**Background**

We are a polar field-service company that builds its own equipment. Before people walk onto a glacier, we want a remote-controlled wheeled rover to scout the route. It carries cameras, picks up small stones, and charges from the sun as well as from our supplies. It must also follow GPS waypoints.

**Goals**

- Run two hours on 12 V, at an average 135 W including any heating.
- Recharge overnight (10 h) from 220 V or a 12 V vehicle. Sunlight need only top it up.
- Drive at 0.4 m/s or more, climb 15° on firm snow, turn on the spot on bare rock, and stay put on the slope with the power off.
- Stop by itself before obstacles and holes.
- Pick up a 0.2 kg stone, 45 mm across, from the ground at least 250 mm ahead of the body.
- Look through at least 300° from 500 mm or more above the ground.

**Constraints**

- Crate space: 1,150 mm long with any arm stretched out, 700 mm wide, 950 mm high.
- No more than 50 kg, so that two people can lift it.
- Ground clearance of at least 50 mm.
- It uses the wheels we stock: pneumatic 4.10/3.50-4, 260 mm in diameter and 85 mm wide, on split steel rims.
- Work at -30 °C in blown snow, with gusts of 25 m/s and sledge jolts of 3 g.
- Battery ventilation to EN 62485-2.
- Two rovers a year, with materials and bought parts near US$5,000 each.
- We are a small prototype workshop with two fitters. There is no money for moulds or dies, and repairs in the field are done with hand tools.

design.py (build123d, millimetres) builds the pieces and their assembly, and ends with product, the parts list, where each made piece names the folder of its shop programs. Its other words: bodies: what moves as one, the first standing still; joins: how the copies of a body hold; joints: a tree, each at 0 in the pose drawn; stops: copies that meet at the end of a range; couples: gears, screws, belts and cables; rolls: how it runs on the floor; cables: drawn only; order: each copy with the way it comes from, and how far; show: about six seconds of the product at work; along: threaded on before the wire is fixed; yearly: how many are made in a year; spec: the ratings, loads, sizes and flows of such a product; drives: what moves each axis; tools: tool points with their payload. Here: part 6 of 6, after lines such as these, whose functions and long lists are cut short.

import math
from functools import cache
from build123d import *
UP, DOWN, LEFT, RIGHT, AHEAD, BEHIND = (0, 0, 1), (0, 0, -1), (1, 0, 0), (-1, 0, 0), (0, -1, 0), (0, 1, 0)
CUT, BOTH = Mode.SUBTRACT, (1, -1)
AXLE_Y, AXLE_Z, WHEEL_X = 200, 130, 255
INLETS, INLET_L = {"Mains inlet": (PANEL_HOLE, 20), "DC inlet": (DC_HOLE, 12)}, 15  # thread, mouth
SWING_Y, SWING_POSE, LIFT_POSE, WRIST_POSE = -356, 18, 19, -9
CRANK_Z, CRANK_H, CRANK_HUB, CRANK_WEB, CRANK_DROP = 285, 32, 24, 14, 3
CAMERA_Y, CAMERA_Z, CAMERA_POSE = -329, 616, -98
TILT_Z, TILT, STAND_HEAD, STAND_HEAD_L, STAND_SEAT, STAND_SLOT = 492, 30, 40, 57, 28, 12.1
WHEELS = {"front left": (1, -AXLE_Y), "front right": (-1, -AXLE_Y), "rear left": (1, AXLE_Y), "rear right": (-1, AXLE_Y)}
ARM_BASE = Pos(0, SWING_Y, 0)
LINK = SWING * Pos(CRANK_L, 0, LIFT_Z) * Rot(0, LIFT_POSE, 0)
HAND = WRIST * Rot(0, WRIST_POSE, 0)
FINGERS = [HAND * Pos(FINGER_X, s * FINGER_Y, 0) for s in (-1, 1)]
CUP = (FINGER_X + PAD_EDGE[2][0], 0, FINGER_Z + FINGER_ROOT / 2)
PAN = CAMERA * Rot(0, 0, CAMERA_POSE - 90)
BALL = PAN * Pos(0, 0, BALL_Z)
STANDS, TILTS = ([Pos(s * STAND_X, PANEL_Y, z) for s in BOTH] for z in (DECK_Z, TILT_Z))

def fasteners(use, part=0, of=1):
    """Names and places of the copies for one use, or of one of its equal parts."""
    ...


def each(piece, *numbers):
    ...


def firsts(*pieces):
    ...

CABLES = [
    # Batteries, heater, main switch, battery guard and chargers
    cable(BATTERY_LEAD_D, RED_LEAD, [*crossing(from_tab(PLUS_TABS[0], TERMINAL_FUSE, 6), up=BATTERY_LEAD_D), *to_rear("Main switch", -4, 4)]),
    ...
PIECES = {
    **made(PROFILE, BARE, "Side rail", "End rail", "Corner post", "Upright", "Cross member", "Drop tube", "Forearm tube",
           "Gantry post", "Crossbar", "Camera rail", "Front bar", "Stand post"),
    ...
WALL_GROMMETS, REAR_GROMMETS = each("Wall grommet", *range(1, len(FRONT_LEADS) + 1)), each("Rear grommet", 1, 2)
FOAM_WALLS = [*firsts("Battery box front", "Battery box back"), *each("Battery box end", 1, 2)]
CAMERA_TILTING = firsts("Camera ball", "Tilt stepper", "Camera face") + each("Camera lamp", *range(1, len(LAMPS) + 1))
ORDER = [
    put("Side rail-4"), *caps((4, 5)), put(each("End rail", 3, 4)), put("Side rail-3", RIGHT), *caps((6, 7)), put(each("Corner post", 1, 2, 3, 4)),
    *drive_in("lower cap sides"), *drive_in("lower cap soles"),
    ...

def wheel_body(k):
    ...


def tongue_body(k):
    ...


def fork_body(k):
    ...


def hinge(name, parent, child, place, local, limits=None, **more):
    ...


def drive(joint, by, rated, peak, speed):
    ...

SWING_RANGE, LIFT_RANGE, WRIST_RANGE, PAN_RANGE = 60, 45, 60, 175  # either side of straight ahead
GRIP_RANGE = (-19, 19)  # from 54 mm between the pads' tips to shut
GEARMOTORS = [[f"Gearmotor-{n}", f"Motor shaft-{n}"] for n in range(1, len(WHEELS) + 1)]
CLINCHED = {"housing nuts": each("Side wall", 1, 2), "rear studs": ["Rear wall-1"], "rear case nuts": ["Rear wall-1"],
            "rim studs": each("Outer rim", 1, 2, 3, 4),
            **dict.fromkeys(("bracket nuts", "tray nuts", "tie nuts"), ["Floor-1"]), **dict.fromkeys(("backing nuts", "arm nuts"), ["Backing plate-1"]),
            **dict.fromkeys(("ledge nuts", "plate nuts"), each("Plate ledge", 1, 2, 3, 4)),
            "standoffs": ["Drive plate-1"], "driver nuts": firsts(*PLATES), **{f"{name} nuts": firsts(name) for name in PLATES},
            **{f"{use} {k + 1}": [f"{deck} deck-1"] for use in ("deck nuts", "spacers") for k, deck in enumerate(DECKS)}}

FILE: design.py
#   Battery, 12 V: two 18 Ah AGM blocks in parallel, each with a 50 A terminal fuse and 6 mm2 to the main switch; all returns meet on the minus bus.
#   Charging, 14.4 V at 25 C: solar controller (0.6 A), mains charger (7 A) and DC charger (5 A), each with a probe on the battery and a 10 A fuse on
#     the first plus bus. That bus hangs on the battery's side of the main switch, so the robot charges while it is off, and the battery box
#     breathes through its own two ducts. The mains inlet's earth has its own stud on the body.
#   Heater, 12 V 2.5 A: the mat between the batteries, through its own thermostat and thermal fuse, hangs on the heater relay. At rest the relay feeds
#     it from a 5 A fuse on the third bus. While the mains or the DC charger runs, its signal pulls the relay over to a 5 A fuse on the first bus, so
#     the parked robot is kept warm by the charger and never by its own pack. At -30 C the mat takes 2.1 A on average; that leaves 4.9 A of the
#     mains charger, which put back the 22.5 Ah of a run in about 5 h, or 2.9 A of the DC charger.
#   Drives, 12 V, 65 A at the peak: 16 mm2 from the main switch through the contactor to the second plus bus. The contactor's coil runs through
#     the stop button and Q1 of the control board.
#     Each motor driver has a 40 A fuse and 6 mm2, and feeds the two gearmotors of one axle over 2.5 mm2: 7.5 A each at the rated torque, and 14 A,
#     the driver's limit, at the peak. A thermal cut-out in each motor saves a bogged wheel's winding.
#     The servo regulator (6 V 20 A, against 16.2 A with all four servos stalled) has a 15 A fuse. It feeds the control board's four servo sockets,
#     each through a resettable fuse (3 A, and 0.7 A for the grip), a shunt with a current monitor and cores of 0.5 mm2. The board closes the grip in
#     steps until it takes 0.6 A, which is its 0.45 N m, and then eases it to 0.3 A, at which the friction of its gears keeps that torque. It backs
#     off an arm servo that takes more than 2.5 A for a second, and drops the contactor if a servo's current doesn't fall.
#   The main switch feeds the third plus bus over 4 mm2, through the battery guard. The guard sheds that bus, and with it the contactor's coil and so
#     every load, after 30 s below 10.5 V, the batteries' end voltage under working load; the delay rides through starts and turns on the spot.
#     The control board trips it at 12.3 V once the robot has stood idle for ten minutes, so that a halt doesn't use up the charge that keeps
#     the acid from freezing. The chargers stay connected, and the guard closes again at 12.8 V or with the main switch.
#   Control, 12 V, 2 A fuse: the control board, whose own 5 V feeds four encoders, six rangers, GPS, air sensor and radio receiver.
#   Logic, 5 A fuse: the logic regulator (5 V 5 A) feeds the router, the computer and its USB camera.
#   Camera, 3 A fuse: its regulator (12 V 2 A) and the switch in the front lid feed the pan-tilt camera, which drives its own two steppers.
product = {
    "name": "Antarctic exploration rover",
    "yearly": 2,
    "pieces": PIECES,
    "bodies": {
        "chassis": ["Floor-1"],
        **{f"{name} wheel": wheel_body(k) for k, name in enumerate(WHEELS)},
        "swing link": [*firsts("Swing spindle", "Swing spacer", "Servo output", "Servo horn", "Arm crank", "Drop tube"),
                       *each("Swing bearing inner ring", 1, 2), *fork_body(0),
                       *(name for use in ("swing horn", "crank", "crank washers", "crank clamp", "crank nuts") for name in fasteners(use))],
        "forearm": [*firsts("Arm link", "Forearm tube"), *tongue_body(0), *fork_body(1)],
        "hand": [*firsts("Hand", "Hand cover", "Finger servo", "Finger pin"), *fasteners("hand cover"), *tongue_body(1)],
        "right finger": firsts("Driven finger", "Finger servo output") + each("Finger pad", 1, 2),
        "left finger": ["Idle finger-1", *each("Finger pad", 3, 4)],
        "camera yoke": ["Camera yoke-1"],
        "camera ball": CAMERA_TILTING,
        "solar panel": [*firsts("Panel frame", "Panel laminate"), *each("Panel rail", 1, 2), *each("Panel lug", 1, 2), "Earth lug-2",
                        *(name for use in ("lugs", "panel", "frame nuts", "bond") for name in fasteners(use))],
    },
    "joins": [
        *([f"{use} bearing inner ring-{n}", f"Stub shaft-{n}", "press"] for n in range(1, 5) for use in ("Wheel", "Floating")),
        *([f"Shaft seal-{n}", f"Bearing housing-{n}", "press"] for n in range(1, 5)),
        *([f"Circlip-{n}", f"Bearing housing-{n}", "snap"] for n in range(1, 5)),
        # Rubber that grips all round, and gives to a hand: the hub caps' O-rings and the inlets' caps
        *([f"Hub cap ring-{n}", f"Wheel hub-{n}", "press"] for n in range(1, 5)), *([f"{name} cap-1", f"{name}-1", "press"] for name in INLETS),
        *([f"Wall sealant-{n}", f"Side wall-{n}", "glue"] for n in (1, 2)),
        *([name, "Floor-1", "glue"] for name in FOAM_WALLS), *([long, end, "glue"] for long in FOAM_WALLS[:2] for end in FOAM_WALLS[2:]),
        *([f"Battery duct-{n}", f"Battery vent-{n}", "glue"] for n in (1, 2)), ["Battery heater-1", "Battery-1", "glue"],
        *([name, sheet, "press"] for use, sheets in CLINCHED.items() for k, sheet in enumerate(sheets) for name in fasteners(use, k, len(sheets))),
        *([f"Ranger pane-{n}", f"Ranger case-{n}", "glue"] for n in range(1, 6)), ["Slim pane-1", "Slim case-1", "glue"],
        *([f"Swing bearing outer ring-{n}", "Arm head-1", "press"] for n in (1, 2)),
        *([f"Pivot bearing outer ring-{n}", f"Arm fork-{n}", "press"] for n in (1, 2)),
        *([f"Servo horn-{n}", f"Servo output-{n}", "press"] for n in (1, 2, 3)),
        ["Driven finger-1", "Finger servo output-1", "press"],
        ["Pivot insert-1", "Arm link-1", "press"], ["Pivot insert-2", "Hand-1", "press"],
        ["Arm crank-1", "Swing spindle-1", "clamp"],
        *([f"Finger pad-{n}", f"{finger} finger-1", "glue"] for n, finger in enumerate(("Driven", "Driven", "Idle", "Idle"), 1)),
        ["Arm bush-1", "Front wall-1", "snap"], ["Lid bush-1", "Front lid-1", "snap"], ["Deck bush-1", "Rear deck-1", "snap"],
        *([name, "Front wall-1", "snap"] for name in WALL_GROMMETS), *([name, "Rear wall-1", "snap"] for name in REAR_GROMMETS),
        ["Large deck grommet-1", "Front deck-1", "snap"], ["Large deck grommet-2", "Middle deck-1", "snap"],
        ["Cable tie-1", "Gantry post-2", "tie"], *([f"Fork tie-{n}", f"Arm fork-{n}", "tie"] for n in (1, 2)),
    ],
    "joints": [
        *(hinge(f"{name} wheel", "chassis", f"{name} wheel", Pos(side * WHEEL_X, y, AXLE_Z), LEFT, holds_by=motor)
          for (name, (side, y)), motor in zip(WHEELS.items(), GEARMOTORS)),
        hinge("swing", "chassis", "swing link", ARM_BASE * Pos(0, 0, CRANK_Z), UP, [SWING_POSE - SWING_RANGE, SWING_POSE + SWING_RANGE]),
        hinge("lift", "swing link", "forearm", LINK, AHEAD, [LIFT_POSE - LIFT_RANGE, LIFT_POSE + LIFT_RANGE]),
        hinge("wrist", "forearm", "hand", HAND, AHEAD, [WRIST_POSE - WRIST_RANGE, WRIST_POSE + WRIST_RANGE]),
        hinge("grip", "hand", "right finger", FINGERS[0], UP, list(GRIP_RANGE)),
        hinge("left finger", "hand", "left finger", FINGERS[1], UP, [-GRIP_RANGE[1], -GRIP_RANGE[0]]),
        hinge("camera pan", "chassis", "camera yoke", PAN, UP, [-PAN_RANGE - CAMERA_POSE, PAN_RANGE - CAMERA_POSE]),
        hinge("camera tilt", "camera yoke", "camera ball", BALL, BEHIND, [0, 90]),
        hinge("panel tilt", "chassis", "solar panel", TILTS[0], LEFT, [-TILT, TILT], holds_by=["Stand head-1", "Panel lug-1"]),
    ],
    "stops": [{"joint": "panel tilt", "at": s * TILT, "between": ["Panel lug-1", "Stand head-1"]} for s in BOTH],
    "couples": [{"follows": "left finger", "drive": "grip", "ratio": -1, "between": ["Idle finger-1", "Driven finger-1"]}],
    "rolls": {"along": list(AHEAD), "wheels": [[f"{name} wheel", f"Tyre-{k + 1}"] for k, name in enumerate(WHEELS)]},
    "drives": [
        # The wheels need no brake: 8 N m at 35 rpm is 45 % of the motor's 65 W, so the worms lock themselves with the power off
        *(drive(f"{name} wheel", motor, 8, 15, 210) for name, motor in zip(WHEELS, GEARMOTORS)),
        drive("swing", ["Servo-1", "Servo output-1"], 2.5, 5.9, 30),
        drive("lift", ["Servo-2", "Servo output-2"], 3, 5.9, 30),
        drive("wrist", ["Servo-3", "Servo output-3"], 1.5, 5.9, 60),
        drive("grip", ["Finger servo-1", "Finger servo output-1"], 0.45, 0.9, 40),  # 7 N on each finger: at a friction of 0.3, twice the payload
        drive("camera pan", ["Pan stepper-1", "Camera yoke-1"], 0.05, 0.08, 30),
        drive("camera tilt", ["Tilt stepper-1", "Camera yoke-1"], 0.05, 0.08, 20),
    ],
    "tools": [{"on": "Hand-1", "at": list((HAND * Pos(*CUP)).position), "payload_kg": 0.2}],
    "cables": CABLES,
    "order": ORDER,
    "show": [
        {"move": {"roll": 350, "camera pan": -CAMERA_POSE, "lift": 35, "swing": SWING_POSE}, "seconds": 1.8},
        {"move": {"camera tilt": 50, "lift": -12, "wrist": 22, "grip": GRIP_RANGE[0]}, "seconds": 1.2},
        {"move": {"grip": 15}, "seconds": 0.6},
        {"move": {"lift": 55, "wrist": -40, "swing": 65, "camera tilt": 15, "camera pan": 150}, "seconds": 1.4},
        {"move": {"roll": 0, "swing": 0, "lift": 0, "wrist": 0, "grip": 0, "camera pan": 0, "camera tilt": 0}, "seconds": 1.8},
    ],
    "spec": {"grams": 37000, "size": [950, 600, 840], "volts": 12, "watts": 135, "run_hours": 2, "hot": {"Battery heater-1": 40}},
}
